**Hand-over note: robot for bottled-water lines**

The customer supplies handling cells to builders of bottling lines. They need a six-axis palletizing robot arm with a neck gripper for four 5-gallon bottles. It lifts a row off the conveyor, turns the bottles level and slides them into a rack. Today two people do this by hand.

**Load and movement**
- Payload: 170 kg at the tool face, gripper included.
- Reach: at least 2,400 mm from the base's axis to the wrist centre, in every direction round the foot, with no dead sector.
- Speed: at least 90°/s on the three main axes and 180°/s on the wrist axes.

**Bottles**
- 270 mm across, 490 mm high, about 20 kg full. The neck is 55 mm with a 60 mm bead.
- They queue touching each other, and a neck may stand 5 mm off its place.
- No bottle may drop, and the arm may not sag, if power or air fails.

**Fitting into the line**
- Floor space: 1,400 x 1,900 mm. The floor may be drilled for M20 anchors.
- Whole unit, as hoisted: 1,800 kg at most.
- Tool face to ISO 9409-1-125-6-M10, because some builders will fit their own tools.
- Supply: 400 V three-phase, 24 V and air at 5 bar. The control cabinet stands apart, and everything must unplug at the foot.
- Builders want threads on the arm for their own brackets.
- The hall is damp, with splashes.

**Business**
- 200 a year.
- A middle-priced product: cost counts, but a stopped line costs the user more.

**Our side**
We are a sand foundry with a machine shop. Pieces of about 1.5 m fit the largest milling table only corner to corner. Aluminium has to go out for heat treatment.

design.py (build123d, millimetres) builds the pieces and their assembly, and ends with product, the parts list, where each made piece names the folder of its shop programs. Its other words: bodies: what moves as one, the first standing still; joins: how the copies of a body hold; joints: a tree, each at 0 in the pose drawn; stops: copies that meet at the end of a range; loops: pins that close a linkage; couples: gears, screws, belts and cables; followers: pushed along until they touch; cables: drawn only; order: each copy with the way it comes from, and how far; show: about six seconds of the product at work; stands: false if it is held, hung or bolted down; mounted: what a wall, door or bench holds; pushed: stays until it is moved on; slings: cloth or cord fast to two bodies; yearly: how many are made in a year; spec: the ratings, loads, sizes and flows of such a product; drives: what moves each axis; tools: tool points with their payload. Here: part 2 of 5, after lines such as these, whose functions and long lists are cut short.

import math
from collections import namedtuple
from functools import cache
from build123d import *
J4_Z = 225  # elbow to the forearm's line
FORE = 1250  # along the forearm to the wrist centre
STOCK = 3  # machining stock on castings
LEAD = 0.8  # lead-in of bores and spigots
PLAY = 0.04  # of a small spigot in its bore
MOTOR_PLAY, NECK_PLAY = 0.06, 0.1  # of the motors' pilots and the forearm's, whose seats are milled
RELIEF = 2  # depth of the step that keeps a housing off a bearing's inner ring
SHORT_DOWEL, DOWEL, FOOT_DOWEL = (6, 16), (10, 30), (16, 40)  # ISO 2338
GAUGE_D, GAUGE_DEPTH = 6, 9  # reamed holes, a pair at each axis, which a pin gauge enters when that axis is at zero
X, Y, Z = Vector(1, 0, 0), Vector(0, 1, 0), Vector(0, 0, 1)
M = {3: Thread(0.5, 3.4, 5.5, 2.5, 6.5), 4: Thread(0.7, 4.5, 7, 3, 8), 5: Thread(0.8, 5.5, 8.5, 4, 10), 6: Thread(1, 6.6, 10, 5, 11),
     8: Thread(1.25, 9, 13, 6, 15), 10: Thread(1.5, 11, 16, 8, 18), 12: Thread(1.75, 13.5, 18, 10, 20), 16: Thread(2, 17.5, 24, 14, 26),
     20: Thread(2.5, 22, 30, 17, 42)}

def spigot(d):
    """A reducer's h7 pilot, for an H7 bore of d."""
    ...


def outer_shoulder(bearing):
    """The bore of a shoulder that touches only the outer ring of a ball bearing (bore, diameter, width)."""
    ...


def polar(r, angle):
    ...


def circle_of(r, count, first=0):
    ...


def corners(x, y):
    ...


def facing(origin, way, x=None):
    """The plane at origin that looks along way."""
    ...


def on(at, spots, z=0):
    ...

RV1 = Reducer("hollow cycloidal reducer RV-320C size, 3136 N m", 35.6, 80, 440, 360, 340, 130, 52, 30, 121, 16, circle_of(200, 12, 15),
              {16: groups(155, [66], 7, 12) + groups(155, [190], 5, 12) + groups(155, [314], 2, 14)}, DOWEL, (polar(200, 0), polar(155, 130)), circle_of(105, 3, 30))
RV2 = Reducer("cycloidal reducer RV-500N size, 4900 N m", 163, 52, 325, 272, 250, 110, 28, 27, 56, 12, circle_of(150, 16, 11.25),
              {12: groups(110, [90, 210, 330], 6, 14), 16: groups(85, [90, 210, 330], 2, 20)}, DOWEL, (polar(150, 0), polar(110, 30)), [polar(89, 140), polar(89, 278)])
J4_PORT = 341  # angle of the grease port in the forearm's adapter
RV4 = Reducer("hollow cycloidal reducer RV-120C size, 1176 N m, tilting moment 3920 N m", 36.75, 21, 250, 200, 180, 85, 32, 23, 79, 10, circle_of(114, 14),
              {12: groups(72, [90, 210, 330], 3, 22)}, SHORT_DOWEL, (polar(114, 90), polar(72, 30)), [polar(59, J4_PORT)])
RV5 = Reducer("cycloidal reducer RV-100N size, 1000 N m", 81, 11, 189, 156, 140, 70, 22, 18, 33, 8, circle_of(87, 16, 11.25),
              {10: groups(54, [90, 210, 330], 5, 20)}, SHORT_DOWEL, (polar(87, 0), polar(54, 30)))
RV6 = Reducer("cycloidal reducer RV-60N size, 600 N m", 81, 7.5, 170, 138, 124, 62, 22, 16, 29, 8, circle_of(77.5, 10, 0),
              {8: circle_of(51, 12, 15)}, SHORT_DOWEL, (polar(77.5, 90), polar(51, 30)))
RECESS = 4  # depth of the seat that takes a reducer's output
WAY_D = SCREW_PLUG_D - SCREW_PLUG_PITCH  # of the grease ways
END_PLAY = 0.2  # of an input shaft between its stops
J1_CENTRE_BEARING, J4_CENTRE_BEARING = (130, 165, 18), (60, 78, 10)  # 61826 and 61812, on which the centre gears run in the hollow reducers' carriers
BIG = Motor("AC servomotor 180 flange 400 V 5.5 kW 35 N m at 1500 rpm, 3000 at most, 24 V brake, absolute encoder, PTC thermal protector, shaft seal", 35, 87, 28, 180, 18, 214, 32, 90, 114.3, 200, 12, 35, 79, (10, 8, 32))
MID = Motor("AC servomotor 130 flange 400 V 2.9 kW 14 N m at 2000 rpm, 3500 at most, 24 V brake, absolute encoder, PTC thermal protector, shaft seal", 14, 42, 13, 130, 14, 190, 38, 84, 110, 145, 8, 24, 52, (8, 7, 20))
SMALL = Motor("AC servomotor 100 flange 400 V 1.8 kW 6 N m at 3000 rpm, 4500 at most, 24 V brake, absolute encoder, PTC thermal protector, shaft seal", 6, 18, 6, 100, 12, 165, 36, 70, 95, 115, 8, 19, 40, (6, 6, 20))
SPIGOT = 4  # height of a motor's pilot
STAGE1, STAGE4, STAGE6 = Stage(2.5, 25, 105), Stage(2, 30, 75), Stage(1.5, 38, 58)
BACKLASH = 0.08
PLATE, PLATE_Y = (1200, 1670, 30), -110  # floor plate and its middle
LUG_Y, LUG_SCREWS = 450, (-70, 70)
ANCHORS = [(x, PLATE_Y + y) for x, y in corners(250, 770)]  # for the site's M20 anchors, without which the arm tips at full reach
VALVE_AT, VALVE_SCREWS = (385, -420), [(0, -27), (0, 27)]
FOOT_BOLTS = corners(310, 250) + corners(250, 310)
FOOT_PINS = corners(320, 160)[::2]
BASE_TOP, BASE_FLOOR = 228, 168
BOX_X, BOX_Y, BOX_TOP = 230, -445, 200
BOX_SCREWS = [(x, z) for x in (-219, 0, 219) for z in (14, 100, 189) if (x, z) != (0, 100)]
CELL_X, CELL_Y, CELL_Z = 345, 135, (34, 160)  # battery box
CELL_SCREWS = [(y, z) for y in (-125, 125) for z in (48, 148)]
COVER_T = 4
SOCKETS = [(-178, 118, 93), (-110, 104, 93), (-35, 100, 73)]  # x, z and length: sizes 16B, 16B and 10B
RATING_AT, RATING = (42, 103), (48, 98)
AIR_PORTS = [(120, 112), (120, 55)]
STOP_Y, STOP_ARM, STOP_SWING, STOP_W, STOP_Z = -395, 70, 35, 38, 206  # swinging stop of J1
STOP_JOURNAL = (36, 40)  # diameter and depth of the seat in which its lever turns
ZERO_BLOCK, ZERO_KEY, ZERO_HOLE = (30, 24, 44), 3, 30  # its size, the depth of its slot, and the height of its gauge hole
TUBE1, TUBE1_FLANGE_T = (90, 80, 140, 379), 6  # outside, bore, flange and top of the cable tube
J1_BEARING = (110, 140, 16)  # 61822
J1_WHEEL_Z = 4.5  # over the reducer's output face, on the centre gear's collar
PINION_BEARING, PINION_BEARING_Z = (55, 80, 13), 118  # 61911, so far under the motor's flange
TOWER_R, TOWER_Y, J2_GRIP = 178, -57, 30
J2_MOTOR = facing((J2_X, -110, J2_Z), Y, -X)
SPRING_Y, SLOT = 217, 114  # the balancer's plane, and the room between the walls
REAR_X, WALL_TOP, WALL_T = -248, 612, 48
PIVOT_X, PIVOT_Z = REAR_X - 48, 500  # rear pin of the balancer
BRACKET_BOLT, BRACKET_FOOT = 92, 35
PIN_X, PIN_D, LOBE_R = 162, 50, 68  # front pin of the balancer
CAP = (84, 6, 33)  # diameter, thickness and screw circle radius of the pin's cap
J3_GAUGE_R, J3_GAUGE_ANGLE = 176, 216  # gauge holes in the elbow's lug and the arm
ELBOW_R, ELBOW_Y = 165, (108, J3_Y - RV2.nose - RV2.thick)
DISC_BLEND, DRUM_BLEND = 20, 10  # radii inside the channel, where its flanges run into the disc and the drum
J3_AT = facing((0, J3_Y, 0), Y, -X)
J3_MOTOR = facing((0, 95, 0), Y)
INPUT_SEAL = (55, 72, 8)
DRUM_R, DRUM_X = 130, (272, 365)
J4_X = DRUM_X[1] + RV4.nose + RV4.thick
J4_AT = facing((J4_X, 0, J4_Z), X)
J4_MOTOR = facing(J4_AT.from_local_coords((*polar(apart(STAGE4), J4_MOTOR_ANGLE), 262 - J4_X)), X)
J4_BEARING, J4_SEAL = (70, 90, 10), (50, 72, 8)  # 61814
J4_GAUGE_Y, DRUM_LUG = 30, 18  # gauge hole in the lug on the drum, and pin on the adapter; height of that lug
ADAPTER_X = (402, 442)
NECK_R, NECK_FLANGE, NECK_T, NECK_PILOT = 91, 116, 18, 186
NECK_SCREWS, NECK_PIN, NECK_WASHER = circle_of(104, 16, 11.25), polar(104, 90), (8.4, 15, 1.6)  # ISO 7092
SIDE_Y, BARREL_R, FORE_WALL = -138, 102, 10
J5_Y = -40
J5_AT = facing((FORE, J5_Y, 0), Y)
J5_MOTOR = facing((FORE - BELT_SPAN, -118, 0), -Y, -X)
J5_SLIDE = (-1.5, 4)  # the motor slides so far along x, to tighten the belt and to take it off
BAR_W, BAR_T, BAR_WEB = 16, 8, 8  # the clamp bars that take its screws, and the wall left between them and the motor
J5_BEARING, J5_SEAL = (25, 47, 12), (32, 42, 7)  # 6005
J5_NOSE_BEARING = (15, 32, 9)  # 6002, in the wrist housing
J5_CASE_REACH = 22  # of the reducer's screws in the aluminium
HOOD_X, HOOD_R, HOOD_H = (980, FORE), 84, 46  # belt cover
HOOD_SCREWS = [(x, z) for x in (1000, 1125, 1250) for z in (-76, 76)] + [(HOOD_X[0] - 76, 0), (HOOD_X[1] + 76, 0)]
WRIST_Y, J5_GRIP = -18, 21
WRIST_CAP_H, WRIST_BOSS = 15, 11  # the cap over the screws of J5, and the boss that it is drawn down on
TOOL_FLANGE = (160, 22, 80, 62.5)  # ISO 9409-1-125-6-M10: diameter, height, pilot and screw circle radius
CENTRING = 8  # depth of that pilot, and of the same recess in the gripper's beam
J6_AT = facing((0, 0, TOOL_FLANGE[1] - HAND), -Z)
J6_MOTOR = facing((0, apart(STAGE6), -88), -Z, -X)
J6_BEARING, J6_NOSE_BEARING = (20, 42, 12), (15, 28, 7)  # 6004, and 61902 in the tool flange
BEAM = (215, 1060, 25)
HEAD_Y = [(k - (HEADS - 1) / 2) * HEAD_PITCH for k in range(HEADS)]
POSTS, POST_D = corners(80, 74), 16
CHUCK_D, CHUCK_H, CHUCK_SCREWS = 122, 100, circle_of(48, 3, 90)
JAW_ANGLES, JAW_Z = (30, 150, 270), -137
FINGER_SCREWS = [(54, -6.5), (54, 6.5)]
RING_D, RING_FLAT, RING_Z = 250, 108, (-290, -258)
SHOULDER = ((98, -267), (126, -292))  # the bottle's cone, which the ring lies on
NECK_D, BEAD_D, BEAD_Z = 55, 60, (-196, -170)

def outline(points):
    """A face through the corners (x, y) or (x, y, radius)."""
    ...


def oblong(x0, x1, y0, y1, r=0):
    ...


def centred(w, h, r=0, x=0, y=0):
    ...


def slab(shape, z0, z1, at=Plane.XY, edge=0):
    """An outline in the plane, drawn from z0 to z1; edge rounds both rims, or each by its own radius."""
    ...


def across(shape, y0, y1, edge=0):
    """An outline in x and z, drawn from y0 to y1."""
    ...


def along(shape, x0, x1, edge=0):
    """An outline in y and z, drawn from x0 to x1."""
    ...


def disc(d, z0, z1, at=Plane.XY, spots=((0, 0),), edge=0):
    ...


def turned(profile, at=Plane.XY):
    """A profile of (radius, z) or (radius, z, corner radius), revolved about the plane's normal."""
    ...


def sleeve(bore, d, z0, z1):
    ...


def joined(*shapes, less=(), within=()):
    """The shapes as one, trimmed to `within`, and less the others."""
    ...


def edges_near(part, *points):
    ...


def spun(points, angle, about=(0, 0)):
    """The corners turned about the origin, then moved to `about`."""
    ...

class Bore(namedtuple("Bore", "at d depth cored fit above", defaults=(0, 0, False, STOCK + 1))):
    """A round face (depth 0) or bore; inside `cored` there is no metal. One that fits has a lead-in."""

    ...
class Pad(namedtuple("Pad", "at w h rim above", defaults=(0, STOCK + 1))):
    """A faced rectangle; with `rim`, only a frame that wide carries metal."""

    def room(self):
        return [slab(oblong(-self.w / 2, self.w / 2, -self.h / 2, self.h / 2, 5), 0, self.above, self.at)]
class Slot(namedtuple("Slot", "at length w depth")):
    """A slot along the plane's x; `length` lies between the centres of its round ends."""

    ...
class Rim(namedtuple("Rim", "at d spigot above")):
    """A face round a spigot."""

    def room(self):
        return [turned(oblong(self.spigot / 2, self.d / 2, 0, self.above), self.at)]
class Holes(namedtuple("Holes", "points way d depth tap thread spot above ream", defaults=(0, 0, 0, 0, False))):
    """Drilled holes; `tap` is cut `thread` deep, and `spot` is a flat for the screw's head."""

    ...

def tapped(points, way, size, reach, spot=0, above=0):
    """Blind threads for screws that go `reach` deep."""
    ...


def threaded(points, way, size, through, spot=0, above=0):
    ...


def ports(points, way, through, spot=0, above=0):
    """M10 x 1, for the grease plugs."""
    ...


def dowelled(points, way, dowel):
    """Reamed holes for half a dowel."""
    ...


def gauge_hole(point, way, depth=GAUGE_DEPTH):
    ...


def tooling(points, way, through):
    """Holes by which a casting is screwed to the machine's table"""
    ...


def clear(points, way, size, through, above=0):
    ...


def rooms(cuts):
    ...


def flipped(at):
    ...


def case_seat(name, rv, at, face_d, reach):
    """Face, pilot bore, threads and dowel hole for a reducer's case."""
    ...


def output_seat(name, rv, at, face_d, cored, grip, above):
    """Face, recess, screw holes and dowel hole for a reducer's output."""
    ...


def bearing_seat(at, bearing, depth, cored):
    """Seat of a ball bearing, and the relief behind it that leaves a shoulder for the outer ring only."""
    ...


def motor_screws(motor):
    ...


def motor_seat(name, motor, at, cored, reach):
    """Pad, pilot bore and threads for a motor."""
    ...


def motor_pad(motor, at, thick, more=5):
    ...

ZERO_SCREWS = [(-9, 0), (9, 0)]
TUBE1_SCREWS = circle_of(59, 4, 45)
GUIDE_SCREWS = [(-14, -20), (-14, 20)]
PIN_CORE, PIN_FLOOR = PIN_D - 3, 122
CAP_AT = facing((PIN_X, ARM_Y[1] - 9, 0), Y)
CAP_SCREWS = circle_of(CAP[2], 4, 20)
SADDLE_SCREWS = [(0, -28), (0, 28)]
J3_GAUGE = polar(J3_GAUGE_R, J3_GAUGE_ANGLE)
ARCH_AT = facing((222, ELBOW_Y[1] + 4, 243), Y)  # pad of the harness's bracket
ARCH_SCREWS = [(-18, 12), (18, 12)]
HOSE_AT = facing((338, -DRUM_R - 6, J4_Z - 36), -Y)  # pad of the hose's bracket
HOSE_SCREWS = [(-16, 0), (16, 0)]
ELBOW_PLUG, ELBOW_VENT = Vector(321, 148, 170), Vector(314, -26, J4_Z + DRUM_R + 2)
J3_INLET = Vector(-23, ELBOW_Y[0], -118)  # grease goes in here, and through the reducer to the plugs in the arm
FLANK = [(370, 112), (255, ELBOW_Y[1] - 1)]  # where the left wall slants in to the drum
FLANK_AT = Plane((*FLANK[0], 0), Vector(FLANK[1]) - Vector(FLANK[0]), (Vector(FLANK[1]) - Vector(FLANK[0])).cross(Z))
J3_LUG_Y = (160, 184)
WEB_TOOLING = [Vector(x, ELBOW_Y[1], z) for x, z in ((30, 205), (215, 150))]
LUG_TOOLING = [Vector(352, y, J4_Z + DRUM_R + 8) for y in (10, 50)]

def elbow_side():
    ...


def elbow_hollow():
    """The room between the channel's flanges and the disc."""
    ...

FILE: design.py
@cache
def elbow_casting():
    outer = ELBOW_Y[1]
    j3, j4 = facing((0, 0, 0), Y), facing((0, 0, J4_Z), X)
    with BuildPart() as wall:  # the channel from the elbow's disc to the forearm's drum
        add(across(elbow_side(), -60, 200))
        add(slab([(-110, 112), (135, 112, 90), (235, 5, 90), (370, -25), FLANK[0], (*FLANK[1], 120), (-110, outer - 1)], -200, 400), mode=Mode.INTERSECT)
        add(along([(-80, -200), (200, -200), (200, 290, 150), (70, 356, 100), (-80, 356)], -200, 400), mode=Mode.INTERSECT)
        add(joined(across(elbow_hollow(), -70, 200), within=[slab([(-120, -80), (340, -80), (340, 110, 8), (250, outer - 19, 100), (-120, outer - 19)], -200, 400),
                                                           along([(-90, -200), (184, -200), (184, 280, 135), (66, 340, 85), (-90, 340)], -200, 400)],
                   less=[across([(190, 20), (242, 150, 4), (254, 150, 4), (290, 70), (277, 70), (249, 132, 2), (203, 20)], 138, 200)]), mode=Mode.SUBTRACT)  # a V of ribs
        add(slab([(22, 114, 8), (76, 108, 12), (76, 214, 20), (40, 232, 10), (22, 190, 20)], -7, 5, FLANK_AT, (3, 0)), mode=Mode.SUBTRACT)
    with BuildPart() as elbow:
        add(wall.part)
        add(turned([(0, ELBOW_Y[0]), (ELBOW_R - 26, ELBOW_Y[0], 20), (ELBOW_R, ELBOW_Y[0] + 16, 8), (ELBOW_R, outer + STOCK), (0, outer + STOCK)], j3))
        add(motor_pad(BIG, J3_MOTOR, 20))
        add(turned([(0, DRUM_X[0]), (92, DRUM_X[0], 20), (DRUM_R, 318, 30), (DRUM_R, DRUM_X[1] + STOCK), (0, DRUM_X[1] + STOCK)], j4))
        fillet(edges_near(elbow, (310, 10, 104)), DRUM_BLEND)
        add(motor_pad(MID, J4_MOTOR, 22))
        add(disc(100, 10, 80, J4_MOTOR, edge=(0, 12)))
        # dogs of J3, pads and the lug of the zero mark
        add(across(spun([(150, 0), (232, 0, 5), (232, -38, 5), (150, -62)], 130), ELBOW_Y[0], outer, (4, 0)))
        add(across(spun([(168, 0, 3), (232, 0, 5), (232, -38, 5), (168, -56.7, 3)], 130), outer, 232, (0, 2.5)))
        add(across(spun([(172, 0, 4), (226, 0, 4), (226, 44, 4), (172, 44, 4)], 28), 176, 232, (0, 4)))
        add(across(spun(oblong(182, 216, 14, 30, 4), 28), 225, 240), mode=Mode.SUBTRACT)
        add(slab(oblong(305, 352, -10, 70, 5), 330, J4_Z + DRUM_R + DRUM_LUG, edge=(0, 3)))
        add(slab(oblong(-32, 32, -26, 26, 6), -22, STOCK, ARCH_AT))
        add(slab(oblong(-26, 26, -18, 18, 6), -30, STOCK, HOSE_AT))
        add(across(spun(oblong(158, J3_GAUGE_R + 9, -10, 10, 3), J3_GAUGE_ANGLE), *J3_LUG_Y))
        add([disc(28, -55, 0, facing(ELBOW_PLUG, Y), edge=(0, 3)), disc(24, -30, 0, facing(ELBOW_VENT, Z), edge=(0, 3))])
        add([turned([(0, 80), (30, 80), (30, 128), (RV2.pilot / 2 - STOCK, 128, 4), (RV2.pilot / 2 - STOCK, 200), (0, 200)], j3),
             turned([(0, 260), (29, 260), (29, 300), (82, 300, 4), (82, 330), (RV4.pilot / 2 - STOCK, 330), (RV4.pilot / 2 - STOCK, 380), (0, 380)], j4),
             disc(74, -5, 68, J4_MOTOR),
             across([(58, 218, 14), (92, 196, 14), (200, 262, 14), (178, 304, 14)], 130, 220),
             across([(84, 166, 5), (134, 140, 5), (122, 186, 5)], 150, 220)], mode=Mode.SUBTRACT)
    return elbow.part


def elbow_cuts():
    inside = facing((300, 0, J4_Z), X)
    return {**case_seat("J3", RV2, J3_AT, 2 * ELBOW_R + 4, 18), **motor_seat("J3", BIG, J3_MOTOR, 58, 17),
            "input seal seat": Bore(flipped(J3_MOTOR.offset(SPIGOT + 1)), INPUT_SEAL[1], INPUT_SEAL[2] + 1, 58, True),
            **case_seat("J4", RV4, J4_AT, 2 * DRUM_R + 4, 12), **motor_seat("J4", MID, J4_MOTOR, 72, 11),
            **bearing_seat(inside, J4_BEARING, J4_BEARING[2], 56), "tube seal seat": Bore(inside.offset(-J4_BEARING[2] - RELIEF), J4_SEAL[1], J4_SEAL[2], 56, True),
            "arch pad": Pad(ARCH_AT, 68, 56), "arch threads": tapped(on(ARCH_AT, ARCH_SCREWS), Y, 6, 9),
            "hose pad": Pad(HOSE_AT, 60, 40), "hose threads": tapped(on(HOSE_AT, HOSE_SCREWS), -Y, 6, 9),
            "grease ports": [ports([ELBOW_PLUG], Y, 90), ports([ELBOW_VENT], Z, 60), ports([J3_INLET], -Y, 22)], "spare threads": tapped(on(FLANK_AT, [(48, 291), (44, 250)]), FLANK_AT.z_dir, 6, 7),
            "gauge holes": [gauge_hole((J3_GAUGE[0], J3_LUG_Y[0], J3_GAUGE[1]), -Y, J3_LUG_Y[1] - J3_LUG_Y[0] + 1), gauge_hole((335, J4_GAUGE_Y, J4_Z + DRUM_R + DRUM_LUG), Z)],
            "tooling holes": [tooling(WEB_TOOLING, Y, 24), tooling(LUG_TOOLING, X, 49)]}


def make_elbow_housing():
    with BuildPart() as elbow:
        add(elbow_casting())
        add(rooms(elbow_cuts()), mode=Mode.SUBTRACT)
    return elbow.part


# ================================================================ forearm
NECK_AT = facing((ADAPTER_X[1], 0, 0), X)
SIDE_AT = facing((0, SIDE_Y, 0), -Y)
SPARE_FOREARM = [Vector(x, -26, -110) for x in (928, 958)]
HOSE_CLIP = Vector(890, -44, 114)
INNER_CLIP, CHEEK_CLIP = Vector(700, 0, 70), Vector(1092, -40, -22)  # they hold the wrist's leads after the twist of J4, and those of J6 before the loop of J5
FOREARM_TOOLING = [Vector(x, y, s * z) for x, y, z in ((1130, -108, 44), (875, SIDE_Y, 48)) for s in (1, -1)]
RETAINER_SCREWS = circle_of(32, 3)
BAR_SCREWS = [(x, 0) for x, _ in motor_screws(MID)[:2]]
FOREARM_PLUGS = on(SIDE_AT, spun([polar(54, a) for a in (60, -60)], 0, (FORE, 0)))  # under the belt cover


def forearm_skin(wall=0):
    """A round neck that swells toward the motor, and the flat cheek that grows out of its right side."""
    r = NECK_R - wall
    neck = turned([(0, ADAPTER_X[1] + 5 - 2 * wall), (r, ADAPTER_X[1] + 5 - 2 * wall), (r - 2, 620, 1500), (r + 15, 880, 700), (r + 9, 1160), (0, 1160)], facing((0, 0, 0), X))
    high = BARREL_R - wall
    with BuildSketch() as side:
        with BuildLine():
            FilletPolyline((FORE, high), (860, high - 2), (560 + 4 * wall, 60 - wall), radius=500)
            Line((560 + 4 * wall, 60 - wall), (560 + 4 * wall, wall - 60))
            FilletPolyline((560 + 4 * wall, wall - 60), (860, 2 - high), (FORE, -high), radius=500)
            ThreePointArc((FORE, -high), (FORE + high, 0), (FORE, high))
        make_face()
    outer = SIDE_Y + (20 if wall else 0)
    with BuildPart() as cheek:
        add(across(side.face(), -200, -10))
        add(slab([(540, 0), (540, -46 + wall), (805 + wall, outer, 120), (1400, outer), (1400, 0)], -150, 150), mode=Mode.INTERSECT)
        fillet(edges_near(cheek, (FORE + high, outer, 0)), 10)
    return joined(neck, cheek.part)


@cache
def forearm_casting():
    case_y = J5_Y - RV5.nose - RV5.thick
    with BuildPart() as arm:
        add(forearm_skin())
        add(slab([(800, 150), (868, 96, 60), (1010, 8, 300), (1124, case_y + STOCK, 60), (1400, case_y + STOCK), (1400, 150)], -150, 150), mode=Mode.SUBTRACT)
        for swing in (127, -127):  # room for the wrist at the ends of its swing
            add(disc(184, 104, 300, facing((FORE, 0, 0), (polar(1, swing)[0], 0, polar(1, swing)[1]), Y), edge=(10, 0)), mode=Mode.SUBTRACT)
        add(turned([(0, -STOCK), (NECK_FLANGE, -STOCK), (NECK_FLANGE, NECK_T + 2, 3), (NECK_R + 4, NECK_T + 2), (NECK_R - 2, NECK_T + 10), (0, NECK_T + 10)], NECK_AT))
        add(across(centred(60, 80, 0, ADAPTER_X[1], 0), NECK_FLANGE - 2, 130), mode=Mode.SUBTRACT)  # it rests on this flat while its side is milled
        add(across(oblong(HOOD_X[0] - HOOD_R - 4, HOOD_X[1] + HOOD_R + 4, -HOOD_R - 4, HOOD_R + 4, HOOD_R + 3), SIDE_Y - STOCK, SIDE_Y + 4))
        add(slab(oblong(912, 974, -42, -10, 6), SPARE_FOREARM[0].Z, -90))
        add(slab(oblong(HOSE_CLIP.X - 16, HOSE_CLIP.X + 16, HOSE_CLIP.Y - 30, HOSE_CLIP.Y + 14, 6), 86, HOSE_CLIP.Z, edge=(0, 3)))
        add(slab(centred(16, 46, 7, 874, 8), -110, -92, edge=(3, 0)))
        add(across(centred(14, 40, 6, 828, 0), 94, 108, (0, 2)))
        add(disc(20, -30, 0, facing(CHEEK_CLIP, Y), edge=(0, 2)))
        add([joined(forearm_skin(FORE_WALL), within=[across(oblong(400, 930, -150, 150, 20), -200, 200)], less=[disc(22, -30, 0, facing(INNER_CLIP, -Z), edge=(0, 2))]),
             across([(838, -77, 75), (1061, -77, 18), (1061, 77, 18), (838, 77, 75)], -40, 150),
             across(oblong(900, 1061, -77, 77, 18), J5_MOTOR.origin.Y + STOCK, -30),
             joined(across(oblong(1072, FORE - RV5.pilot / 2 - 22, -62, 62, 16), -150, -50), within=[slab([(1060, -160), (1060, -58), (1108, -108, 20), (1180, -108), (1180, -160)], -80, 80)]),
             disc(MID.pilot - 2 * STOCK, -10, 30, J5_MOTOR), disc(70, -30, 10, SIDE_AT, [(852, 0)]),
             turned([(0, -110), (18, -110), (18, -76), (RV5.pilot / 2 - STOCK, -76, 4), (RV5.pilot / 2 - STOCK, -30), (0, -30)], J5_AT)], mode=Mode.SUBTRACT)
    return arm.part


def forearm_cuts():
    outside, slide = SIDE_AT.shift_origin((FORE, SIDE_Y, 0)), J5_SLIDE[1] - J5_SLIDE[0]
    motor = facing(J5_MOTOR.origin + X * sum(J5_SLIDE) / 2, Y)
    over = lambda x, z: SIDE_AT.shift_origin((motor.origin.X + x, SIDE_Y, z))
    wall, half = motor.origin.Y - SIDE_Y, BAR_SCREWS[0][0]
    return {"neck face": Bore(flipped(NECK_AT), 2 * NECK_FLANGE + 4, 0, 160), "neck pilot": Bore(flipped(NECK_AT), NECK_PILOT, RECESS + 1, 160, True),
            "back of the neck flange": Rim(NECK_AT.offset(NECK_T), 2 * NECK_FLANGE + 4, 2 * NECK_R + 10, 3), "neck screws": Holes(on(NECK_AT, NECK_SCREWS), -X, M[8].clear, NECK_T + 1),
            "neck dowel": dowelled(on(NECK_AT, [NECK_PIN]), -X, SHORT_DOWEL), **case_seat("J5", RV5, J5_AT, 2 * BARREL_R + 6, J5_CASE_REACH), "gauge hole": gauge_hole((FORE, -94, -BARREL_R), -Z),
            "cover face": Pad(SIDE_AT.shift_origin((sum(HOOD_X) / 2, SIDE_Y, 0)), HOOD_X[1] - HOOD_X[0] + 2 * HOOD_R + 12, 2 * HOOD_R + 12), "cover threads": tapped(on(SIDE_AT, HOOD_SCREWS), -Y, 5, 9),
            "bearing seat": Bore(outside, J5_BEARING[1], J5_BEARING[2], 34, True), "seal seat": Bore(outside.offset(-J5_BEARING[2]), J5_SEAL[1], J5_SEAL[2] + 1, 34, True),
            "retainer threads": tapped(on(outside, RETAINER_SCREWS), -Y, 4, 6), "grease ports": ports(FOREARM_PLUGS, -Y, 24),
            "J5 motor pad": Pad(motor, MID.square + 2 + slide, MID.square + 2), "room for the J5 motor's pilot": Bore(motor, MID.pilot + slide + 0.5, SPIGOT + 1, MID.pilot - 2 * STOCK, True),
            "clamp bar pockets": [Slot(over(0, z), 2 * half + slide, BAR_W + 1, wall - BAR_WEB) for z in (half, -half)],
            "motor slots": [Slot(over(*p), slide, M[MID.screw].clear, wall + 1) for p in motor_screws(MID)],
            "spare threads": tapped(SPARE_FOREARM, -Z, 10, 10), "tooling holes": tooling(FOREARM_TOOLING, -Y, 52),
            "clip threads": [tapped([HOSE_CLIP], Z, 6, 12), tapped([CHEEK_CLIP], Y, 6, 12), threaded([INNER_CLIP + Z * 26], Z, 6, 27)]}


def make_forearm():
    with BuildPart() as arm:
        add(forearm_casting())
        add(rooms(forearm_cuts()), mode=Mode.SUBTRACT)
    return arm.part


# ================================================================ wrist housing
J5_ON_WRIST = facing((0, J5_Y, 0), Y)
WRIST_PLUGS = [Vector(x, 8, -108) for x in (-41, 41)]
WRIST_R, WRIST_DISC_R, WRIST_DISC_Y = 87, 80, -30  # drum of J6; disc of J5, and its middle
DISC_CLIP_WAY, DISC_BOSS = X.rotate(Axis.Y, 25), 10  # the boss of a clip stands on this radius of the disc, so far beyond its rim
DISC_CLIP, DRUM_CLIP = DISC_CLIP_WAY * (WRIST_DISC_R + DISC_BOSS) + Y * WRIST_DISC_Y, Vector(WRIST_R + 2, 0, -132)  # for the leads of J6 and for the air hose


@cache
def wrist_casting():
    case_z = J6_AT.origin.Z + RV6.nose + RV6.thick
    with BuildPart() as wrist:
        add(disc(2 * WRIST_DISC_R, -RECESS - STOCK, WRIST_Y + 1 - J5_Y, J5_ON_WRIST, edge=(0, 4)))
        add(disc(26, WRIST_Y, WRIST_Y + 1 + WRIST_BOSS, facing((0, 0, 0), Y), edge=(0, 2)))
        add(across([(-78, -12), (78, -12), (70, -118), (-70, -118)], J5_Y - 2, WRIST_Y, 3))
        for x in (-68, 68):  # gussets
            add(along([(WRIST_Y - 5, -112), (34, -112), (WRIST_Y + 8, -54, 20), (WRIST_Y - 5, -42)], x - 6, x + 6, 3))
        add(turned([(0, case_z - STOCK), (WRIST_R, case_z - STOCK), (WRIST_R, -108, 14), (0, -108)]))
        add([disc(16, -DISC_BOSS, 0, facing(DISC_CLIP, DISC_CLIP_WAY)), disc(16, -8, 0, facing(DRUM_CLIP, X))])
        add(disc(60, -112, -102, edge=(0, 4)))
        add(disc(92, 8, 68, J6_MOTOR, edge=(0, 10)))
        add(motor_pad(SMALL, J6_MOTOR, 18, 4))
        add([turned([(0, -180), (RV6.pilot / 2 - STOCK, -180), (RV6.pilot / 2 - STOCK, -141), (50, -141), (50, -124, 3), (0, -124)]), disc(68, -5, 58, J6_MOTOR)], mode=Mode.SUBTRACT)
    return wrist.part


def wrist_cuts():
    return {**output_seat("J5", RV5, J5_ON_WRIST, 164, 0, J5_GRIP, 4), **case_seat("J6", RV6, J6_AT, 178, 9),
            **bearing_seat(facing((0, 0, -124), -Z), J6_BEARING, J6_BEARING[2], 0),
            "J5 nose bearing": list(bearing_seat(flipped(J5_ON_WRIST), J5_NOSE_BEARING, J5_NOSE_BEARING[2] + 1, 0).values()),  # its outer ring floats
            "gauge holes": [gauge_hole((-WRIST_DISC_R, WRIST_DISC_Y, 0), -X), gauge_hole((-WRIST_R, 0, -140), -X)], "clip threads": [tapped([DISC_CLIP], DISC_CLIP_WAY, 6, 12), tapped([DRUM_CLIP], X, 6, 12)],
            **motor_seat("J6", SMALL, J6_MOTOR, 66, 8), "cap thread": tapped([Y * (WRIST_Y + 1 + WRIST_BOSS)], Y, 6, 8), "grease ports": ports(WRIST_PLUGS, Z, 19)}


def make_wrist_housing():
    with BuildPart() as wrist:
        add(wrist_casting())
        add(rooms(wrist_cuts()), mode=Mode.SUBTRACT)
    return wrist.part


# ================================================================ plates and small pieces of the base
def drilled(blank, cuts):
    with BuildPart() as part:
        add(blank)
        add(rooms(cuts), mode=Mode.SUBTRACT)
    return part.part


def flat(shape, thick, holes=(), windows=()):
    """A plate on z = 0, with round holes (x, y, diameter) and windows."""
    with BuildPart() as plate:
        with BuildSketch():
            add(outline(shape))
            for x, y, d in holes:
                with Locations((x, y)):
                    Circle(d / 2, mode=Mode.SUBTRACT)
            for window in windows:
                add(outline(window), mode=Mode.SUBTRACT)
        extrude(amount=thick)
    return plate.part


def holes_for(size, spots):
    return [(x, y, M[size].clear) for x, y in spots]


FLOOR_SHAPE = centred(*PLATE[:2], 15, 0, PLATE_Y)
LUGS = [facing((s * PLATE[0] / 2, PLATE_Y + y, PLATE[2] / 2), X * s, Y * s) for s in (1, -1) for y in (LUG_Y, -LUG_Y)]


def floor_plate_cuts():
    top = Plane.XY.offset(PLATE[2])
    return [threaded(on(top, FOOT_BOLTS), Z, 20, PLATE[2] + 1), clear(on(top, ANCHORS), Z, 20, PLATE[2] + 1), tapped(on(top.shift_origin((*VALVE_AT, PLATE[2])), VALVE_SCREWS), Z, 5, 8),
            dowelled(on(top, FOOT_PINS), Z, FOOT_DOWEL), *[tapped(on(at, [(x, 0) for x in LUG_SCREWS]), at.z_dir, 12, 18) for at in LUGS]]


def make_floor_plate():
    return drilled(flat(FLOOR_SHAPE, PLATE[2]), floor_plate_cuts())


LIFTING_LUG = dict(shape=[(-95, -15), (95, -15), (95, 15, 6), (30, 52, 25), (-30, 52, 25), (-95, 15, 6)], thick=12, holes=[*holes_for(12, [(x, 0) for x in LUG_SCREWS]), (0, 28, 24)])


def make_lifting_lug():
    return flat(**LIFTING_LUG)


PANEL_AT = facing((0, BOX_Y, 0), -Y)
RATING_SCREWS = corners(RATING[0] / 2 - 7, RATING[1] / 2 - 7)


def socket_screws(x, z, length):
    return spun(corners(16, length / 2 + 5), 0, (x, z))  # 32 x 103 for size 16B, 32 x 83 for 10B


CONNECTOR_PLATE = dict(shape=oblong(-BOX_X, BOX_X, 4, BOX_TOP, 4), thick=COVER_T, holes=holes_for(6, BOX_SCREWS) + [(x, z, 14.5) for x, z in AIR_PORTS],
                       windows=[centred(35, length - 7, 2, x, z) for x, z, length in SOCKETS])


def connector_plate_cuts():
    top = Plane.XY.offset(COVER_T)
    return [threaded(on(top, [p for socket in SOCKETS for p in socket_screws(*socket)]), Z, 4, COVER_T + 1), threaded(on(top, spun(RATING_SCREWS, 0, RATING_AT)), Z, 3, COVER_T + 1)]


def make_connector_plate():
    return drilled(flat(**CONNECTOR_PLATE), connector_plate_cuts())


RATING_PLATE = dict(shape=centred(*RATING, 3), thick=1, holes=holes_for(3, RATING_SCREWS))


def make_rating_plate():
    return flat(**RATING_PLATE)


CELL_AT = facing((CELL_X, 0, 0), X)
BOARD, BOARD_Z, BOARD_SCREWS, BOARD_PLUG, STANDOFF = (130, 76, 1.6), 95, corners(59, 32), (0, -29), 10
HOLDERS_Y = (26, 7, -12)  # three holders for AA cells
BATTERY_COVER = dict(shape=oblong(-CELL_Y, CELL_Y, CELL_Z[0] + 2, CELL_Z[1], 8), thick=COVER_T, holes=holes_for(6, CELL_SCREWS))


def battery_cover_cuts():
    return [Holes(on(Plane.XY, spun(BOARD_SCREWS, 0, (0, BOARD_Z)), COVER_T), Z, 4.2, COVER_T + 1, ream=True)]


def make_battery_cover():
    return drilled(flat(**BATTERY_COVER), battery_cover_cuts())


def make_battery_board():
    pegs = [(s * 23.2, y - s * 6, 2.6) for y in HOLDERS_Y for s in (1, -1)]
    return flat(centred(*BOARD[:2]), BOARD[2], [(x, y, 3.2) for x, y in BOARD_SCREWS] + pegs)


def shaft(*steps, lead=LEAD):
    """The outside of a turned piece from steps (diameter, from, to), as (radius, z) corners; an outer corner is chamfered where its step is high enough."""
    points = []
    for k, (d, z0, z1) in enumerate(steps):
        before, after = (steps[j][0] if 0 <= j < len(steps) else 0 for j in (k - 1, k + 1))
        points += [(d / 2 - lead, z0), (d / 2, z0 + lead)] if d - before > 2.5 * lead else [(d / 2, z0)]
        points += [(d / 2, z1 - lead), (d / 2 - lead, z1)] if d - after > 2.5 * lead else [(d / 2, z1)]
    return points


def hollow(*steps, lead=LEAD):
    """The inside of a turned piece from steps (diameter, from, to), with a lead-in at each mouth."""
    points = [p for d, z0, z1 in steps for p in ((d / 2, z0), (d / 2, z1))]
    (a, z0), (b, z1) = points[0], points[-1]
    return ([(a + lead, z0), (a, z0 + lead)] if a and lead else points[:1]) + points[1:-1] + ([(b, z1 - lead), (b + lead, z1)] if b and lead else points[-1:])


def seal_lead(d, end, way):
    """The end of a shaft that enters a lip seal toward `way` of z: a cone of 20 degrees, as deep as DIN 3760 asks."""
    drop = {32: 1.4, 50: 1.8, 90: 2.65}[round(d)]
    return [(d / 2, end - way * drop / math.tan(math.radians(20))), (d / 2 - drop, end)][::way]


class Round(namedtuple("Round", "outside inside cuts", defaults=(None, ()))):
    """A turned piece about z, and what is drilled or milled in it afterwards."""

    def part(self):
        inside = self.inside or [(0, self.outside[0][1]), (0, self.outside[-1][1])]
        with BuildPart() as part:
            add(turned(self.outside + inside[::-1]))
            if self.cuts:
                add(rooms(self.cuts), mode=Mode.SUBTRACT)
        return part.part


TUBE1_H = TUBE1[3] - BASE_FLOOR
J1_TUBE = Round(shaft((TUBE1[0] - PLAY, -14, 0), (TUBE1[2], 0, TUBE1_FLANGE_T), (TUBE1[0], TUBE1_FLANGE_T, TUBE1_H))[:-2] + seal_lead(TUBE1[0], TUBE1_H, 1), hollow((TUBE1[1], -14, TUBE1_H), lead=1),
                [clear(on(Plane.XY, TUBE1_SCREWS, TUBE1_FLANGE_T), Z, 6, TUBE1_FLANGE_T + 1)])


def make_j1_cable_tube():
    return J1_TUBE.part()

LEVER_H, LEVER_SEAT, STOP_PIN, STOP_CHAMFER = 39.8, 29.8, (34, 52), 2
JOURNAL = (STOP_JOURNAL[0] - 0.1, STOP_JOURNAL[1] - 0.5)
LEVER_SHAPE = centred(STOP_W, STOP_ARM + STOP_W, STOP_W / 2 - 1, 0, STOP_ARM / 2)


def stop_lever_cuts():
    return [Holes([Z * LEVER_SEAT], Z, M[16].clear, LEVER_SEAT + JOURNAL[1] + 1, spot=25, above=LEVER_H - LEVER_SEAT)]


def make_stop_lever():
    """One piece with its pin and its journal; the shoulder screw only keeps it down."""
    with BuildPart() as lever:
        add(flat(LEVER_SHAPE, LEVER_H))
        with BuildSketch(Plane.XY.offset(LEVER_H)):
            with Locations((0, STOP_ARM)):
                Circle(STOP_PIN[0] / 2)
        extrude(amount=STOP_PIN[1])
        chamfer(lever.faces().sort_by(Axis.Z)[-1].edges(), STOP_CHAMFER)
        with BuildSketch():
            Circle(JOURNAL[0] / 2)
        extrude(amount=-JOURNAL[1])
        chamfer(lever.faces().sort_by(Axis.Z)[0].edges(), LEAD)
        add(rooms(stop_lever_cuts()), mode=Mode.SUBTRACT)
    return lever.part


def zero_block_cuts():
    return [clear(on(Plane.XY, ZERO_SCREWS, ZERO_BLOCK[2] - 7), Z, 5, ZERO_BLOCK[2] - 6, 8), gauge_hole((0, -ZERO_BLOCK[1] / 2, ZERO_HOLE), -Y, ZERO_BLOCK[1] + 1)]


def make_zero_block():
    return drilled(flat(centred(*ZERO_BLOCK[:2], 2), ZERO_BLOCK[2]), zero_block_cuts())


# ================================================================ gears
KEYWAY = {6: (3.5, 2.8), 8: (4, 3.3), 10: (5, 3.3)}  # DIN 6885: depth in shaft and hub, by the key's width
Gear = namedtuple("Gear", "module teeth face blank bore seat key runout neck", defaults=(0, None))  # face and seat: from and to, of the teeth and of the keyway
RUNOUT = 4  # width of the groove in which the tool ends a keyway in a blind bore


def tip_d(module, teeth):
    return module * (teeth + 2)


def wheel(stage, bore, width, hub_d, hub, key):
    """A wheel from z = 0 up, with a hub that bears on its bearing's inner ring."""
    return Gear(stage.module, stage.wheel, (0, width), Round(shaft((tip_d(stage.module, stage.wheel), 0, width), (hub_d, width, width + hub), lead=0.4), hollow((bore, 0, width + hub))), bore, (0, width + hub), key)


def pinion(stage, motor, body, end, floor, screw):
    """A pinion in its motor's coordinates: the end screw draws the floor of its bore onto the shaft's end. `body` lists its diameters, and where each ends."""
    steps = [(d, z0, z1) for (d, z1), z0 in zip(body, [SPIGOT + 2, *[z for _, z in body]])]
    face = (body[-1][1], end)
    blank = Round(shaft(*steps, (tip_d(stage.module, stage.pinion), *face), lead=0.4),
                  hollow((motor.shaft, SPIGOT + 2, motor.reach), (M[screw].clear, motor.reach, floor), (M[screw].spot, floor, face[1]), lead=0.5)[:-2] + [(M[screw].spot / 2, face[1])])
    return Gear(stage.module, stage.pinion, face, blank, motor.shaft, (SPIGOT + 2, motor.key[2] + 14), motor.key, RUNOUT)


WHEEL_STEP = 2  # from a bearing's journal up to the wheel's seat
JOURNAL_FIT = 0.01  # k5, by which a journal is larger than its ball bearing's bore
J1_WHEEL = wheel(STAGE1, J1_BEARING[0] + WHEEL_STEP, 28, 122, 2, (10, 8, 25))
J1_BEARING_Z = J1_WHEEL_Z + J1_WHEEL.seat[1]
J4_WHEEL = wheel(STAGE4, J4_BEARING[0] + WHEEL_STEP, 22, 77, 2, (8, 7, 20))
J6_WHEEL = wheel(STAGE6, J6_BEARING[0] + WHEEL_STEP, 16, 26, 3, (6, 6, 14))
PINION_JOURNAL = (PINION_BEARING[0] + JOURNAL_FIT, PINION_BEARING_Z, PINION_BEARING_Z + PINION_BEARING[2])  # its bearing takes the tooth force off the motor
J1_PINION = pinion(STAGE1, BIG, [(53, PINION_BEARING_Z), PINION_JOURNAL[::2], (61, 155)], 185, 170, 12)._replace(neck=(55, 135, 155))  # the hob runs out in that neck
J4_PINION = pinion(STAGE4, MID, [(42, 38)], 64, 56, 8)
J6_PINION = pinion(STAGE6, SMALL, [(36, 37)], 56, 49, 6)


def teeth_of(module, teeth):
    """The outline of involute teeth of 20 degrees, the first on +x."""
    pitch = module * teeth / 2
    base, tip, root = pitch * math.cos(math.radians(20)), pitch + module + 0.05, pitch - 1.25 * module
    roll = lambda r: math.degrees(math.tan(a := math.acos(min(base / r, 1))) - a)
    half = lambda r: 90 / teeth - math.degrees(BACKLASH / 2 / pitch) + roll(pitch) - roll(r)
    low = max(base, root)
    flank = [(r, half(r)) for r in (low, (low + tip) / 2, tip)]
    edges = []
    for k in range(teeth):
        a, b = k * 360 / teeth, (k + 1) * 360 / teeth
        gap = [polar(low, a + half(low)), polar(root, a + half(low)), polar(root, b - half(low)), polar(low, b - half(low))]
        edges += [Edge.make_three_point_arc(*[polar(r, a - h) for r, h in flank]), Edge.make_line(polar(tip, a - half(tip)), polar(tip, a + half(tip))),
                  Edge.make_three_point_arc(*[polar(r, a + h) for r, h in flank[::-1]]), *[Edge.make_line(p, q) for p, q in zip(gap, gap[1:]) if p != q]]
    return Face(Wire(edges))


def keyway_top(gear):
    return gear.bore / 2 + KEYWAY[gear.key[0]][1]


def runout_d(gear):
    return math.ceil(2 * math.hypot(keyway_top(gear), gear.key[0] / 2) + 0.5)


def cut_gear(gear):
    with BuildPart() as part:
        add(gear.blank.part())
        add(joined(disc(tip_d(gear.module, gear.teeth) + 4, *gear.face), less=[slab(teeth_of(gear.module, gear.teeth), gear.face[0] - 1, gear.face[1] + 1)]), mode=Mode.SUBTRACT)
        add(slab(oblong(0, keyway_top(gear), -gear.key[0] / 2, gear.key[0] / 2), gear.seat[0] - 1, gear.seat[1]), mode=Mode.SUBTRACT)
        if gear.runout:
            add(disc(runout_d(gear), gear.seat[1], gear.seat[1] + gear.runout), mode=Mode.SUBTRACT)
        if gear.neck:
            add(sleeve(gear.neck[0], tip_d(gear.module, gear.teeth) + 4, *gear.neck[1:]), mode=Mode.SUBTRACT)
    return part.part


def make_j1_wheel():
    return cut_gear(J1_WHEEL)


def make_j1_pinion():
    return cut_gear(J1_PINION)


def make_j4_wheel():
    return cut_gear(J4_WHEEL)


def make_j4_pinion():
    return cut_gear(J4_PINION)


def make_j6_wheel():
    return cut_gear(J6_WHEEL)


def make_j6_pinion():
    return cut_gear(J6_PINION)


# ================================================================ shoulder and balancer
MOTOR_BASE_H = TOWER_Y - J2_MOTOR.origin.Y


@cache
def motor_base_casting():
    """In the motor's coordinates: a square pad on a disc that covers the carrier's screws."""
    half = BIG.square / 2 + 2
    with BuildPart() as base:
        with BuildSketch(Plane.XY.offset(MOTOR_BASE_H - 14)):
            RectangleRounded(2 * half, 2 * half, 20)
        extrude(amount=-(MOTOR_BASE_H - 14 + STOCK), taper=1.5)
        add(turned([(0, MOTOR_BASE_H - 15), (134, MOTOR_BASE_H - 15, 6), (135, MOTOR_BASE_H + STOCK), (48, MOTOR_BASE_H + STOCK), (47.5, MOTOR_BASE_H + 7), (0, MOTOR_BASE_H + 7)]))
        add(turned([(0, -5), (33, -5), (30, 60), (0, 60)]), mode=Mode.SUBTRACT)
    return base.part


MOTOR_BASE_HOLES = [(-x, -y) for x, y in circle_of(76, 3, -30)]


def motor_base_cuts():
    return {**motor_seat("J2", BIG, Plane.XY, 62, 17), "seal seat": Bore(facing((0, 0, SPIGOT + 1), -Z), INPUT_SEAL[1], INPUT_SEAL[2] + 1, 62, True),
            "face and spigot": Rim(facing((0, 0, MOTOR_BASE_H), Z), 274, 90 - PLAY, 8), "screws": clear(on(Plane.XY, MOTOR_BASE_HOLES, 15), -Z, 10, MOTOR_BASE_H - 14, 16)}


def make_j2_motor_base():
    return drilled(motor_base_casting(), motor_base_cuts())


PIN_PLAY = 0.03
FRONT_PIN_L, REAR_PIN_L, PIN_SOCKET = CAP_AT.origin.Y - PIN_FLOOR - 2, SLOT + 60, 30
PIN_SCREWS = [(0, -15), (0, 15)]
FRONT_PIN = Round(shaft((PIN_D - PIN_PLAY, 0, FRONT_PIN_L), lead=1), None, [tapped([Z * FRONT_PIN_L], Z, 8, 14)])
REAR_PIN = Round(shaft((PIN_D - PIN_PLAY, 0, REAR_PIN_L), lead=1), None, [tapped(on(Plane.XY, PIN_SCREWS, z), way, 6, 12) for z, way in ((0, -Z), (REAR_PIN_L, Z))])
PIN_CAP = Round(shaft((CAP[0], 0, CAP[1]), lead=0.5), None, [clear(on(Plane.XY, CAP_SCREWS, CAP[1]), Z, 6, CAP[1] + 1), clear([Z * CAP[1]], Z, 8, CAP[1] + 1)])


def make_front_pin():
    return FRONT_PIN.part()


def make_rear_pin():
    return REAR_PIN.part()


def make_pin_cap():
    return PIN_CAP.part()


# A cheek of the rear bracket: the pin lies on z, and the foot faces -x.
CHEEK_FOOT = PIVOT_X - REAR_X
CHEEK_SHAPE = [(CHEEK_FOOT, -109, 2), (CHEEK_FOOT + BRACKET_FOOT, -109, 10), (CHEEK_FOOT + BRACKET_FOOT, -72, 11), (58, -24, 30), (58, 24, 30),
               (CHEEK_FOOT + BRACKET_FOOT, 72, 11), (CHEEK_FOOT + BRACKET_FOOT, 109, 10), (CHEEK_FOOT, 109, 2)]


def bracket_cheek_cuts():
    return {"pin socket": Bore(facing((0, 0, 0), -Z), PIN_D, PIN_SOCKET, 0, True), "pin screws": clear(on(Plane.XY, PIN_SCREWS, WALL_T), Z, 6, WALL_T - PIN_SOCKET + 1),
            "scallops": [Slot(facing((24, s * (BRACKET_BOLT - 15), WALL_T / 2), X), 30, 28, 24 - CHEEK_FOOT - BRACKET_FOOT) for s in (1, -1)],
            "bolts": clear([Vector(CHEEK_FOOT + BRACKET_FOOT, y, WALL_T / 2) for y in (BRACKET_BOLT, -BRACKET_BOLT)], X, 16, BRACKET_FOOT + 1),
            "jacking thread": threaded([Z * WALL_T], Z, 8, WALL_T - PIN_SOCKET + 1), "dowel": dowelled([Vector(CHEEK_FOOT, 0, WALL_T / 2)], -X, DOWEL)}


def make_bracket_cheek():
    return drilled(flat(CHEEK_SHAPE, WALL_T), bracket_cheek_cuts())


NEEDLES = (PIN_D, 58, 22)  # HK5022-RS, lips outward
NEEDLE_SEAT = NEEDLES[1] - 0.06
EYE_D, EYE_FLAT, EYE_HALF = 110, 48, SLOT / 2 - 0.3
EYE_LAND, ROD_STUD = PIN_D + 2, (16, 18)


def land(width):
    """Half the length of the land between an eye's two bearings, which stop on it."""
    return width / 2 - NEEDLES[2] - 2


ROD_EYE = Round(shaft((EYE_D, -EYE_HALF, EYE_HALF), lead=2), hollow((NEEDLE_SEAT, -EYE_HALF, -land(SLOT)), (EYE_LAND, -land(SLOT), land(SLOT)), (NEEDLE_SEAT, land(SLOT), EYE_HALF)),
                [Pad(facing((-EYE_FLAT, 0, 0), -X), 60, SLOT + 4, above=8), threaded([X * -EYE_FLAT], -X, ROD_STUD[0], 24), *[ports([way * (EYE_D / 2 - 2)], way, 28, 18, 3) for way in (X, Y)]])


def make_rod_eye():
    return ROD_EYE.part()


# ================================================================ forearm's adapter, tube and cover; tool flange
TUBE4, TUBE4_SCREWS = (50, 42, 80), circle_of(33, 4, 45)  # outside, bore and flange
ADAPTER = (ADAPTER_X[0] - J4_X, ADAPTER_X[1] - J4_X)  # from the reducer's output face
ADAPTER_SEAT = 14
ADAPTER_R = 128
ADAPTER_PLUG = facing((*polar(ADAPTER_R, J4_PORT), ADAPTER_SEAT / 2), Vector(*polar(1, J4_PORT)), Z)
J4_GAUGE = Vector(J4_GAUGE_Y, round(math.sqrt(ADAPTER_R ** 2 - J4_GAUGE_Y ** 2)), -10)
FOREARM_ADAPTER = Round(shaft((2 * ADAPTER_R, *ADAPTER), (NECK_PILOT - NECK_PLAY, ADAPTER[1], ADAPTER[1] + RECESS)),
                        hollow((RV4.pilot + 3, ADAPTER[0], -RECESS), (RV4.output, -RECESS, 0), (TUBE4[0], 0, ADAPTER_SEAT), (168, ADAPTER_SEAT, ADAPTER[1] + RECESS)),
                        [clear(on(Plane.XY, RV4.studs[12], ADAPTER_SEAT), Z, 12, ADAPTER_SEAT + 1), tapped(on(Plane.XY, NECK_SCREWS, ADAPTER[1]), Z, 8, 12),
                         tapped(on(Plane.XY, TUBE4_SCREWS, ADAPTER_SEAT), Z, 5, 6), dowelled(on(Plane.XY, RV4.pins[1:]), -Z, RV4.dowel),
                         dowelled(on(Plane.XY, [NECK_PIN], ADAPTER[1]), Z, SHORT_DOWEL), Holes([J4_GAUGE + Y], Y, GAUGE_D, GAUGE_DEPTH + 1, ream=True),
                         ports([ADAPTER_PLUG.origin], ADAPTER_PLUG.z_dir, ADAPTER_R + 5 - math.hypot(*RV4.ways[0])), Holes(on(Plane.XY, RV4.ways), -Z, 6, ADAPTER_SEAT / 2)])
TUBE4_L = J4_X + ADAPTER_SEAT - 270
J4_TUBE = Round(seal_lead(TUBE4[0] - PLAY, -TUBE4_L, -1) + shaft((TUBE4[0] - PLAY, -TUBE4_L, 0), (TUBE4[2], 0, 6))[2:], hollow((TUBE4[1], -TUBE4_L, 6)), [clear(on(Plane.XY, TUBE4_SCREWS, 6), Z, 5, 7)])


def make_forearm_adapter():
    return FOREARM_ADAPTER.part()


def make_j4_cable_tube():
    return J4_TUBE.part()


HOOD_RIM = 7


def hood_body(r, z0, z1, edge, taper=8):
    with BuildPart() as body:
        with BuildSketch(Plane.XY.offset(z0)):
            with Locations((sum(HOOD_X) / 2, 0)):
                SlotCenterToCenter(HOOD_X[1] - HOOD_X[0], 2 * r)
        extrude(amount=z1 - z0, taper=taper)
        fillet(body.faces().sort_by(Axis.Z)[-1].edges(), edge)
    return body.part


def belt_cover_hollow():
    return hood_body(HOOD_R - 19, -2, HOOD_H - 5.5, 5)


@cache
def belt_cover_casting():
    with BuildPart() as cover:
        add(hood_body(HOOD_R, -2, HOOD_RIM, 1.5, 2))
        add(hood_body(HOOD_R - 14, HOOD_RIM - 1, HOOD_H, 9))
        fillet(edges_near(cover, (sum(HOOD_X) / 2, HOOD_R - 14, HOOD_RIM)), 2)
        add(belt_cover_hollow(), mode=Mode.SUBTRACT)
    return cover.part


def belt_cover_cuts():
    return {"joint face": Pad(facing((sum(HOOD_X) / 2, 0, 0), -Z), HOOD_X[1] - HOOD_X[0] + 2 * HOOD_R + 4, 2 * HOOD_R + 4, above=3),
            "screws": clear(on(Plane.XY, HOOD_SCREWS, HOOD_RIM), Z, 5, HOOD_RIM + 1)}


def make_belt_cover():
    return drilled(belt_cover_casting(), belt_cover_cuts())


RETAINER = dict(shape=[(*p, 24) for p in circle_of(64, 3)], thick=2, holes=[(0, 0, outer_shoulder(J5_BEARING)), *holes_for(4, RETAINER_SCREWS)])


def make_bearing_retainer():
    """It holds the outer ring of the J5 shaft's bearing."""
    return flat(**RETAINER)


BAR_SHAPE = centred(2 * BAR_SCREWS[0][0] + BAR_W, BAR_W, BAR_W / 2 - 0.5)


def clamp_bar_cuts():
    return [threaded(on(Plane.XY, BAR_SCREWS, BAR_T), Z, MID.screw, BAR_T + 1)]


def make_clamp_bar():
    """Two of them hold the J5 motor where the belt is tight."""
    return drilled(flat(BAR_SHAPE, BAR_T), clamp_bar_cuts())


WRIST_CAP = Round([(68, 0), (68, WRIST_CAP_H - 3), (65, WRIST_CAP_H)], [(65, 0), (65, WRIST_BOSS), (M[6].clear / 2, WRIST_BOSS), (M[6].clear / 2, WRIST_CAP_H)])


def make_wrist_cap():
    """It covers the screws of the J5 reducer."""
    return WRIST_CAP.part()


TOOL_SCREWS, TOOL_DOWEL = circle_of(TOOL_FLANGE[3], 6), polar(TOOL_FLANGE[3], 90)
FLANGE_SEAT = 12
NOSE_SEAT = J6_NOSE_BEARING[2] + END_PLAY  # its floor stops the J6 input shaft one way, and the wrist housing the other
FLANGE = Round(shaft((TOOL_FLANGE[0], -RECESS, TOOL_FLANGE[1])),
               hollow((RV6.output, -RECESS, 0))[:-2] + [(RV6.output / 2, 0)] + hollow((J6_NOSE_BEARING[1], 0, NOSE_SEAT), (outer_shoulder(J6_NOSE_BEARING), NOSE_SEAT, NOSE_SEAT + RELIEF),
                                                                                    (0, NOSE_SEAT + RELIEF, TOOL_FLANGE[1] - CENTRING), (TOOL_FLANGE[2], TOOL_FLANGE[1] - CENTRING, TOOL_FLANGE[1])),
               [clear(on(Plane.XY, RV6.studs[8], FLANGE_SEAT), Z, 8, FLANGE_SEAT + 1, 11), tapped(on(Plane.XY, TOOL_SCREWS, TOOL_FLANGE[1]), Z, 10, 10),
                Holes(on(Plane.XY, [TOOL_DOWEL], TOOL_FLANGE[1]), Z, 10, 13, ream=True), dowelled(on(Plane.XY, RV6.pins[1:]), -Z, RV6.dowel), gauge_hole((-TOOL_FLANGE[0] / 2, 0, 6), -X)])


def make_tool_flange():
    return FLANGE.part()


# ================================================================ brackets of the harness
class Folded(namedtuple("Folded", "width start legs angles holes")):
    """A strip of 3 mm sheet that begins at x = start on z = 0: its flats, the bends between them, and holes (flat, along, across, diameter)."""
    thick, radius = 3, 3

    def flats(self):
        """The underside of each flat, from where it begins."""
        planes = [Plane((self.start, 0, 0), X, Z)]
        for leg, angle in zip(self.legs, self.angles):
            end = planes[-1].shift_origin(planes[-1].origin + planes[-1].x_dir * leg)
            planes.append(Plane(Face.make_rect(1, 1, end).rotate(self.bend_axis(end, angle), angle).center(), end.x_dir.rotate(Axis.Y, -angle), end.z_dir.rotate(Axis.Y, -angle)))
        return planes

    def bend_axis(self, end, angle):
        return Axis(end.origin + end.z_dir * (self.thick + self.radius if angle > 0 else -self.radius), -Y)

    def part(self):
        with BuildPart() as part:
            for k, (at, leg) in enumerate(zip(self.flats(), self.legs)):
                add(at.location * flat(oblong(0, leg, -self.width / 2, self.width / 2), self.thick, [h[1:] for h in self.holes if h[0] == k]))
                if k < len(self.angles):
                    end = at.shift_origin(at.origin + at.x_dir * leg)
                    axis = self.bend_axis(end, self.angles[k])
                    revolve(Face.make_rect(self.width, self.thick, Plane(end.origin + end.z_dir * self.thick / 2, Y, end.x_dir)), axis if self.angles[k] > 0 else -axis, abs(self.angles[k]))
        return part.part


HARNESS_GUIDE = Folded(66, -30, (56, 64, 70), (55, -55), [*[(0, 30 + x, y, M[8].clear) for x, y in GUIDE_SCREWS], *[(2, 60, y, M[5].clear) for y in (-24, 24)],
                                                          *[(1, x, y, M[5].clear) for x in (24, 40) for y in (-16, 16)], (2, 48, 0, M[6].clear)])
SADDLE = Folded(104, -33, (16, 66, 16), (90, 90), [(1, 33, y, M[6].clear) for _, y in SADDLE_SCREWS])
ARCH_BRACKET = Folded(62, -26, (32, 56), (90,), [*[(0, 26 - y, x, M[6].clear) for x, y in ARCH_SCREWS], (1, 34, 0, M[6].clear)])
HOSE_BRACKET = Folded(56, -16, (32, 112), (90,), [*[(0, 16, x, M[6].clear) for x, _ in HOSE_SCREWS], (1, 94, 0, M[6].clear)])
CENTRE_BRACKET = Folded(62, -14, (66, 44), (90,), [*[(0, 14, y, M[8].clear) for y in (-18, 18)], (1, 28, 0, M[6].clear)])


def make_harness_guide():
    return HARNESS_GUIDE.part()


def make_saddle():
    return SADDLE.part()


def make_arch_bracket():
    return ARCH_BRACKET.part()


def make_hose_bracket():
    return HOSE_BRACKET.part()


def make_centre_bracket():
    return CENTRE_BRACKET.part()


# ================================================================ gripper
BEAM_SHAPE = centred(*BEAM[:2], 4)
AIR_HOLE, BEAM_CLIP = (95, 300), (95, 255)  # for the air tubes and the end of their spiral


def at_heads(spots):
    return [p for y in HEAD_Y for p in spun(spots, 0, (0, y))]


def beam_cuts():
    return [clear(on(Plane.XY, at_heads(POSTS + CHUCK_SCREWS), -9), Z, 8, BEAM[2] - 8, 10), clear(on(Plane.XY, TOOL_SCREWS), Z, 10, BEAM[2] + 1),
            Holes(on(Plane.XY, [(TOOL_DOWEL[0], -TOOL_DOWEL[1])]), Z, 10, BEAM[2] + 1, ream=True), Holes(on(Plane.XY, [AIR_HOLE]), Z, 20, BEAM[2] + 1),
            tapped(on(Plane.XY, [BEAM_CLIP]), Z, 6, 12), Bore(Plane.XY, TOOL_FLANGE[2], CENTRING, 0, True)]


def make_beam():
    return drilled(slab(BEAM_SHAPE, -BEAM[2], 0), beam_cuts())


CENTRING_RING = Round(shaft((TOOL_FLANGE[2] - 2 * PLAY, -CENTRING, CENTRING - 0.2)), hollow((60, -CENTRING, CENTRING - 0.2)))


def make_centring_ring():
    return CENTRING_RING.part()


POST_L, POST_STUD = -BEAM[2] - RING_Z[1], 14
POST = Round([(3.3, -POST_STUD), (4, -POST_STUD + 0.7), (4, -2), (3.2, -2), (3.2, 0), *shaft((POST_D, 0, POST_L), lead=0.5)], None, [tapped([Z * POST_L], Z, 8, 14)])


def make_post():
    return POST.part()


def shoulder_r(z):
    (r0, z0), (r1, z1) = SHOULDER
    return r0 + (r1 - r0) * (z - z0) / (z1 - z0)


RING = Round(shaft((RING_D, *RING_Z), lead=0.5), [(shoulder_r(RING_Z[0]), RING_Z[0]), SHOULDER[0], (SHOULDER[0][0], RING_Z[1])],
             [*[Pad(facing((0, s * RING_FLAT, sum(RING_Z) / 2), Y * s), 140, 40, above=20) for s in (1, -1)], threaded(on(Plane.XY, POSTS, RING_Z[1]), Z, 8, 22)])


def make_shoulder_ring():
    return RING.part()


FINGER_TOP, FINGER_TIP, FINGER_SLIT = JAW_Z - 12, -220, 10
FINGER = Round([(34, FINGER_TIP), (35, FINGER_TIP + 1), (36, -194), (47, FINGER_TOP), (62, FINGER_TOP), (62, JAW_Z)],
               [(NECK_D / 2 + 5, FINGER_TIP), (NECK_D / 2, FINGER_TIP + 12), (NECK_D / 2, BEAD_Z[0] - 3), (BEAD_D / 2 + 0.5, BEAD_Z[0] + 0.6), (BEAD_D / 2 + 0.5, JAW_Z)],
               [clear(on(Plane.XY, FINGER_SCREWS, JAW_Z), Z, 6, 13)])
FINGER_SECTOR = [(FINGER_SLIT / 2 / math.sin(math.radians(60)) + x, y) for x, y in ((0, 0), polar(90, -60), (90, 0), polar(90, 60))]


def make_finger():
    """A third of a turned cone. Its tip is a funnel for a neck up to 8 off the axis; its lip is a ramp that finds a bead up to 3 low, and draws the bottle up against the ring."""
    return joined(FINGER.part(), within=[slab(FINGER_SECTOR, FINGER_TIP - 1, JAW_Z + 1)])


def rv_sizes(rv):
    """Radii of the bearings' seats, of the pin ring and of the cranks' circle, and the cranks' diameter."""
    seat = 0.44 * rv.output
    return seat, 0.47 * rv.output, (rv.bore / 2 + seat) / 2, 0.45 * (seat - rv.bore / 2)


def make_reducer_case(rv):
    h, r, pilot = rv.length, rv.output / 2, spigot(rv.pilot) / 2
    _, pins, cranks, d = rv_sizes(rv)
    a, b = -rv.nose, -rv.nose - rv.thick
    ring = turned([(r + 0.5, -6), (pilot, -6), (pilot, a), (rv.flange / 2, a), (rv.flange / 2, b), (pilot, b), (pilot, LEAD - h), (pilot - LEAD, -h),
                   (rv.bore / 2 + 1, -h), (rv.bore / 2 + 1, -0.985 * h), (r + 1, -0.985 * h), (r + 1, -0.78 * h), (pins, -0.78 * h), (pins, -0.4 * h), (r + 1, -0.4 * h), (r + 1, -15), (r + 4, -15), (r + 4, -8), (r + 0.5, -8)])
    return drilled(ring, [clear(on(Plane.XY, rv.circle, a), Z, rv.screw, rv.thick + 1), dowelled(on(Plane.XY, rv.pins[:1], b), -Z, rv.dowel),
                          Holes(on(Plane.XY, circle_of(cranks, 6, 30), -h), -Z, 1.6 * d, 0.02 * h)])


def make_reducer_carrier(rv):
    h, r = rv.length, spigot(rv.output) / 2
    seat, _, cranks, d = rv_sizes(rv)
    with BuildPart() as carrier:
        add(turned([(rv.bore / 2, 0), (r - LEAD, 0), (r, -LEAD), (r, -0.28 * h), (seat, -0.28 * h), (seat, -0.41 * h), (rv.bore / 2, -0.41 * h)]))
        add(turned([(rv.bore / 2, -0.77 * h), (seat, -0.77 * h), (seat, -0.9 * h), (r, -0.9 * h), (r, -0.98 * h), (rv.bore / 2, -0.98 * h)]))
        add(disc(1.4 * d, -0.8 * h, -0.4 * h, spots=circle_of(cranks, 3, 60)))
        add(disc(d, -h, -0.32 * h, spots=circle_of(cranks, 3)), mode=Mode.SUBTRACT)
        add(disc(2 * cranks - rv.bore + 2, -h, -0.91 * h, spots=circle_of(cranks, 3)), mode=Mode.SUBTRACT)
        add(rooms([*[Holes(on(Plane.XY, spots), Z, size, 0.28 * h - 0.5) for size, spots in rv.studs.items()],
                   dowelled(on(Plane.XY, rv.pins[1:]), Z, rv.dowel), Holes(on(Plane.XY, rv.ways), Z, WAY_D, h)]), mode=Mode.SUBTRACT)
    return carrier.part


def make_j1_carrier():
    """The floor of the seat in its output face carries the centre gear and the wheel."""
    return drilled(make_reducer_carrier(RV1), bearing_seat(Plane.XY, J1_CENTRE_BEARING, J1_CENTRE_BEARING[2], RV1.bore))
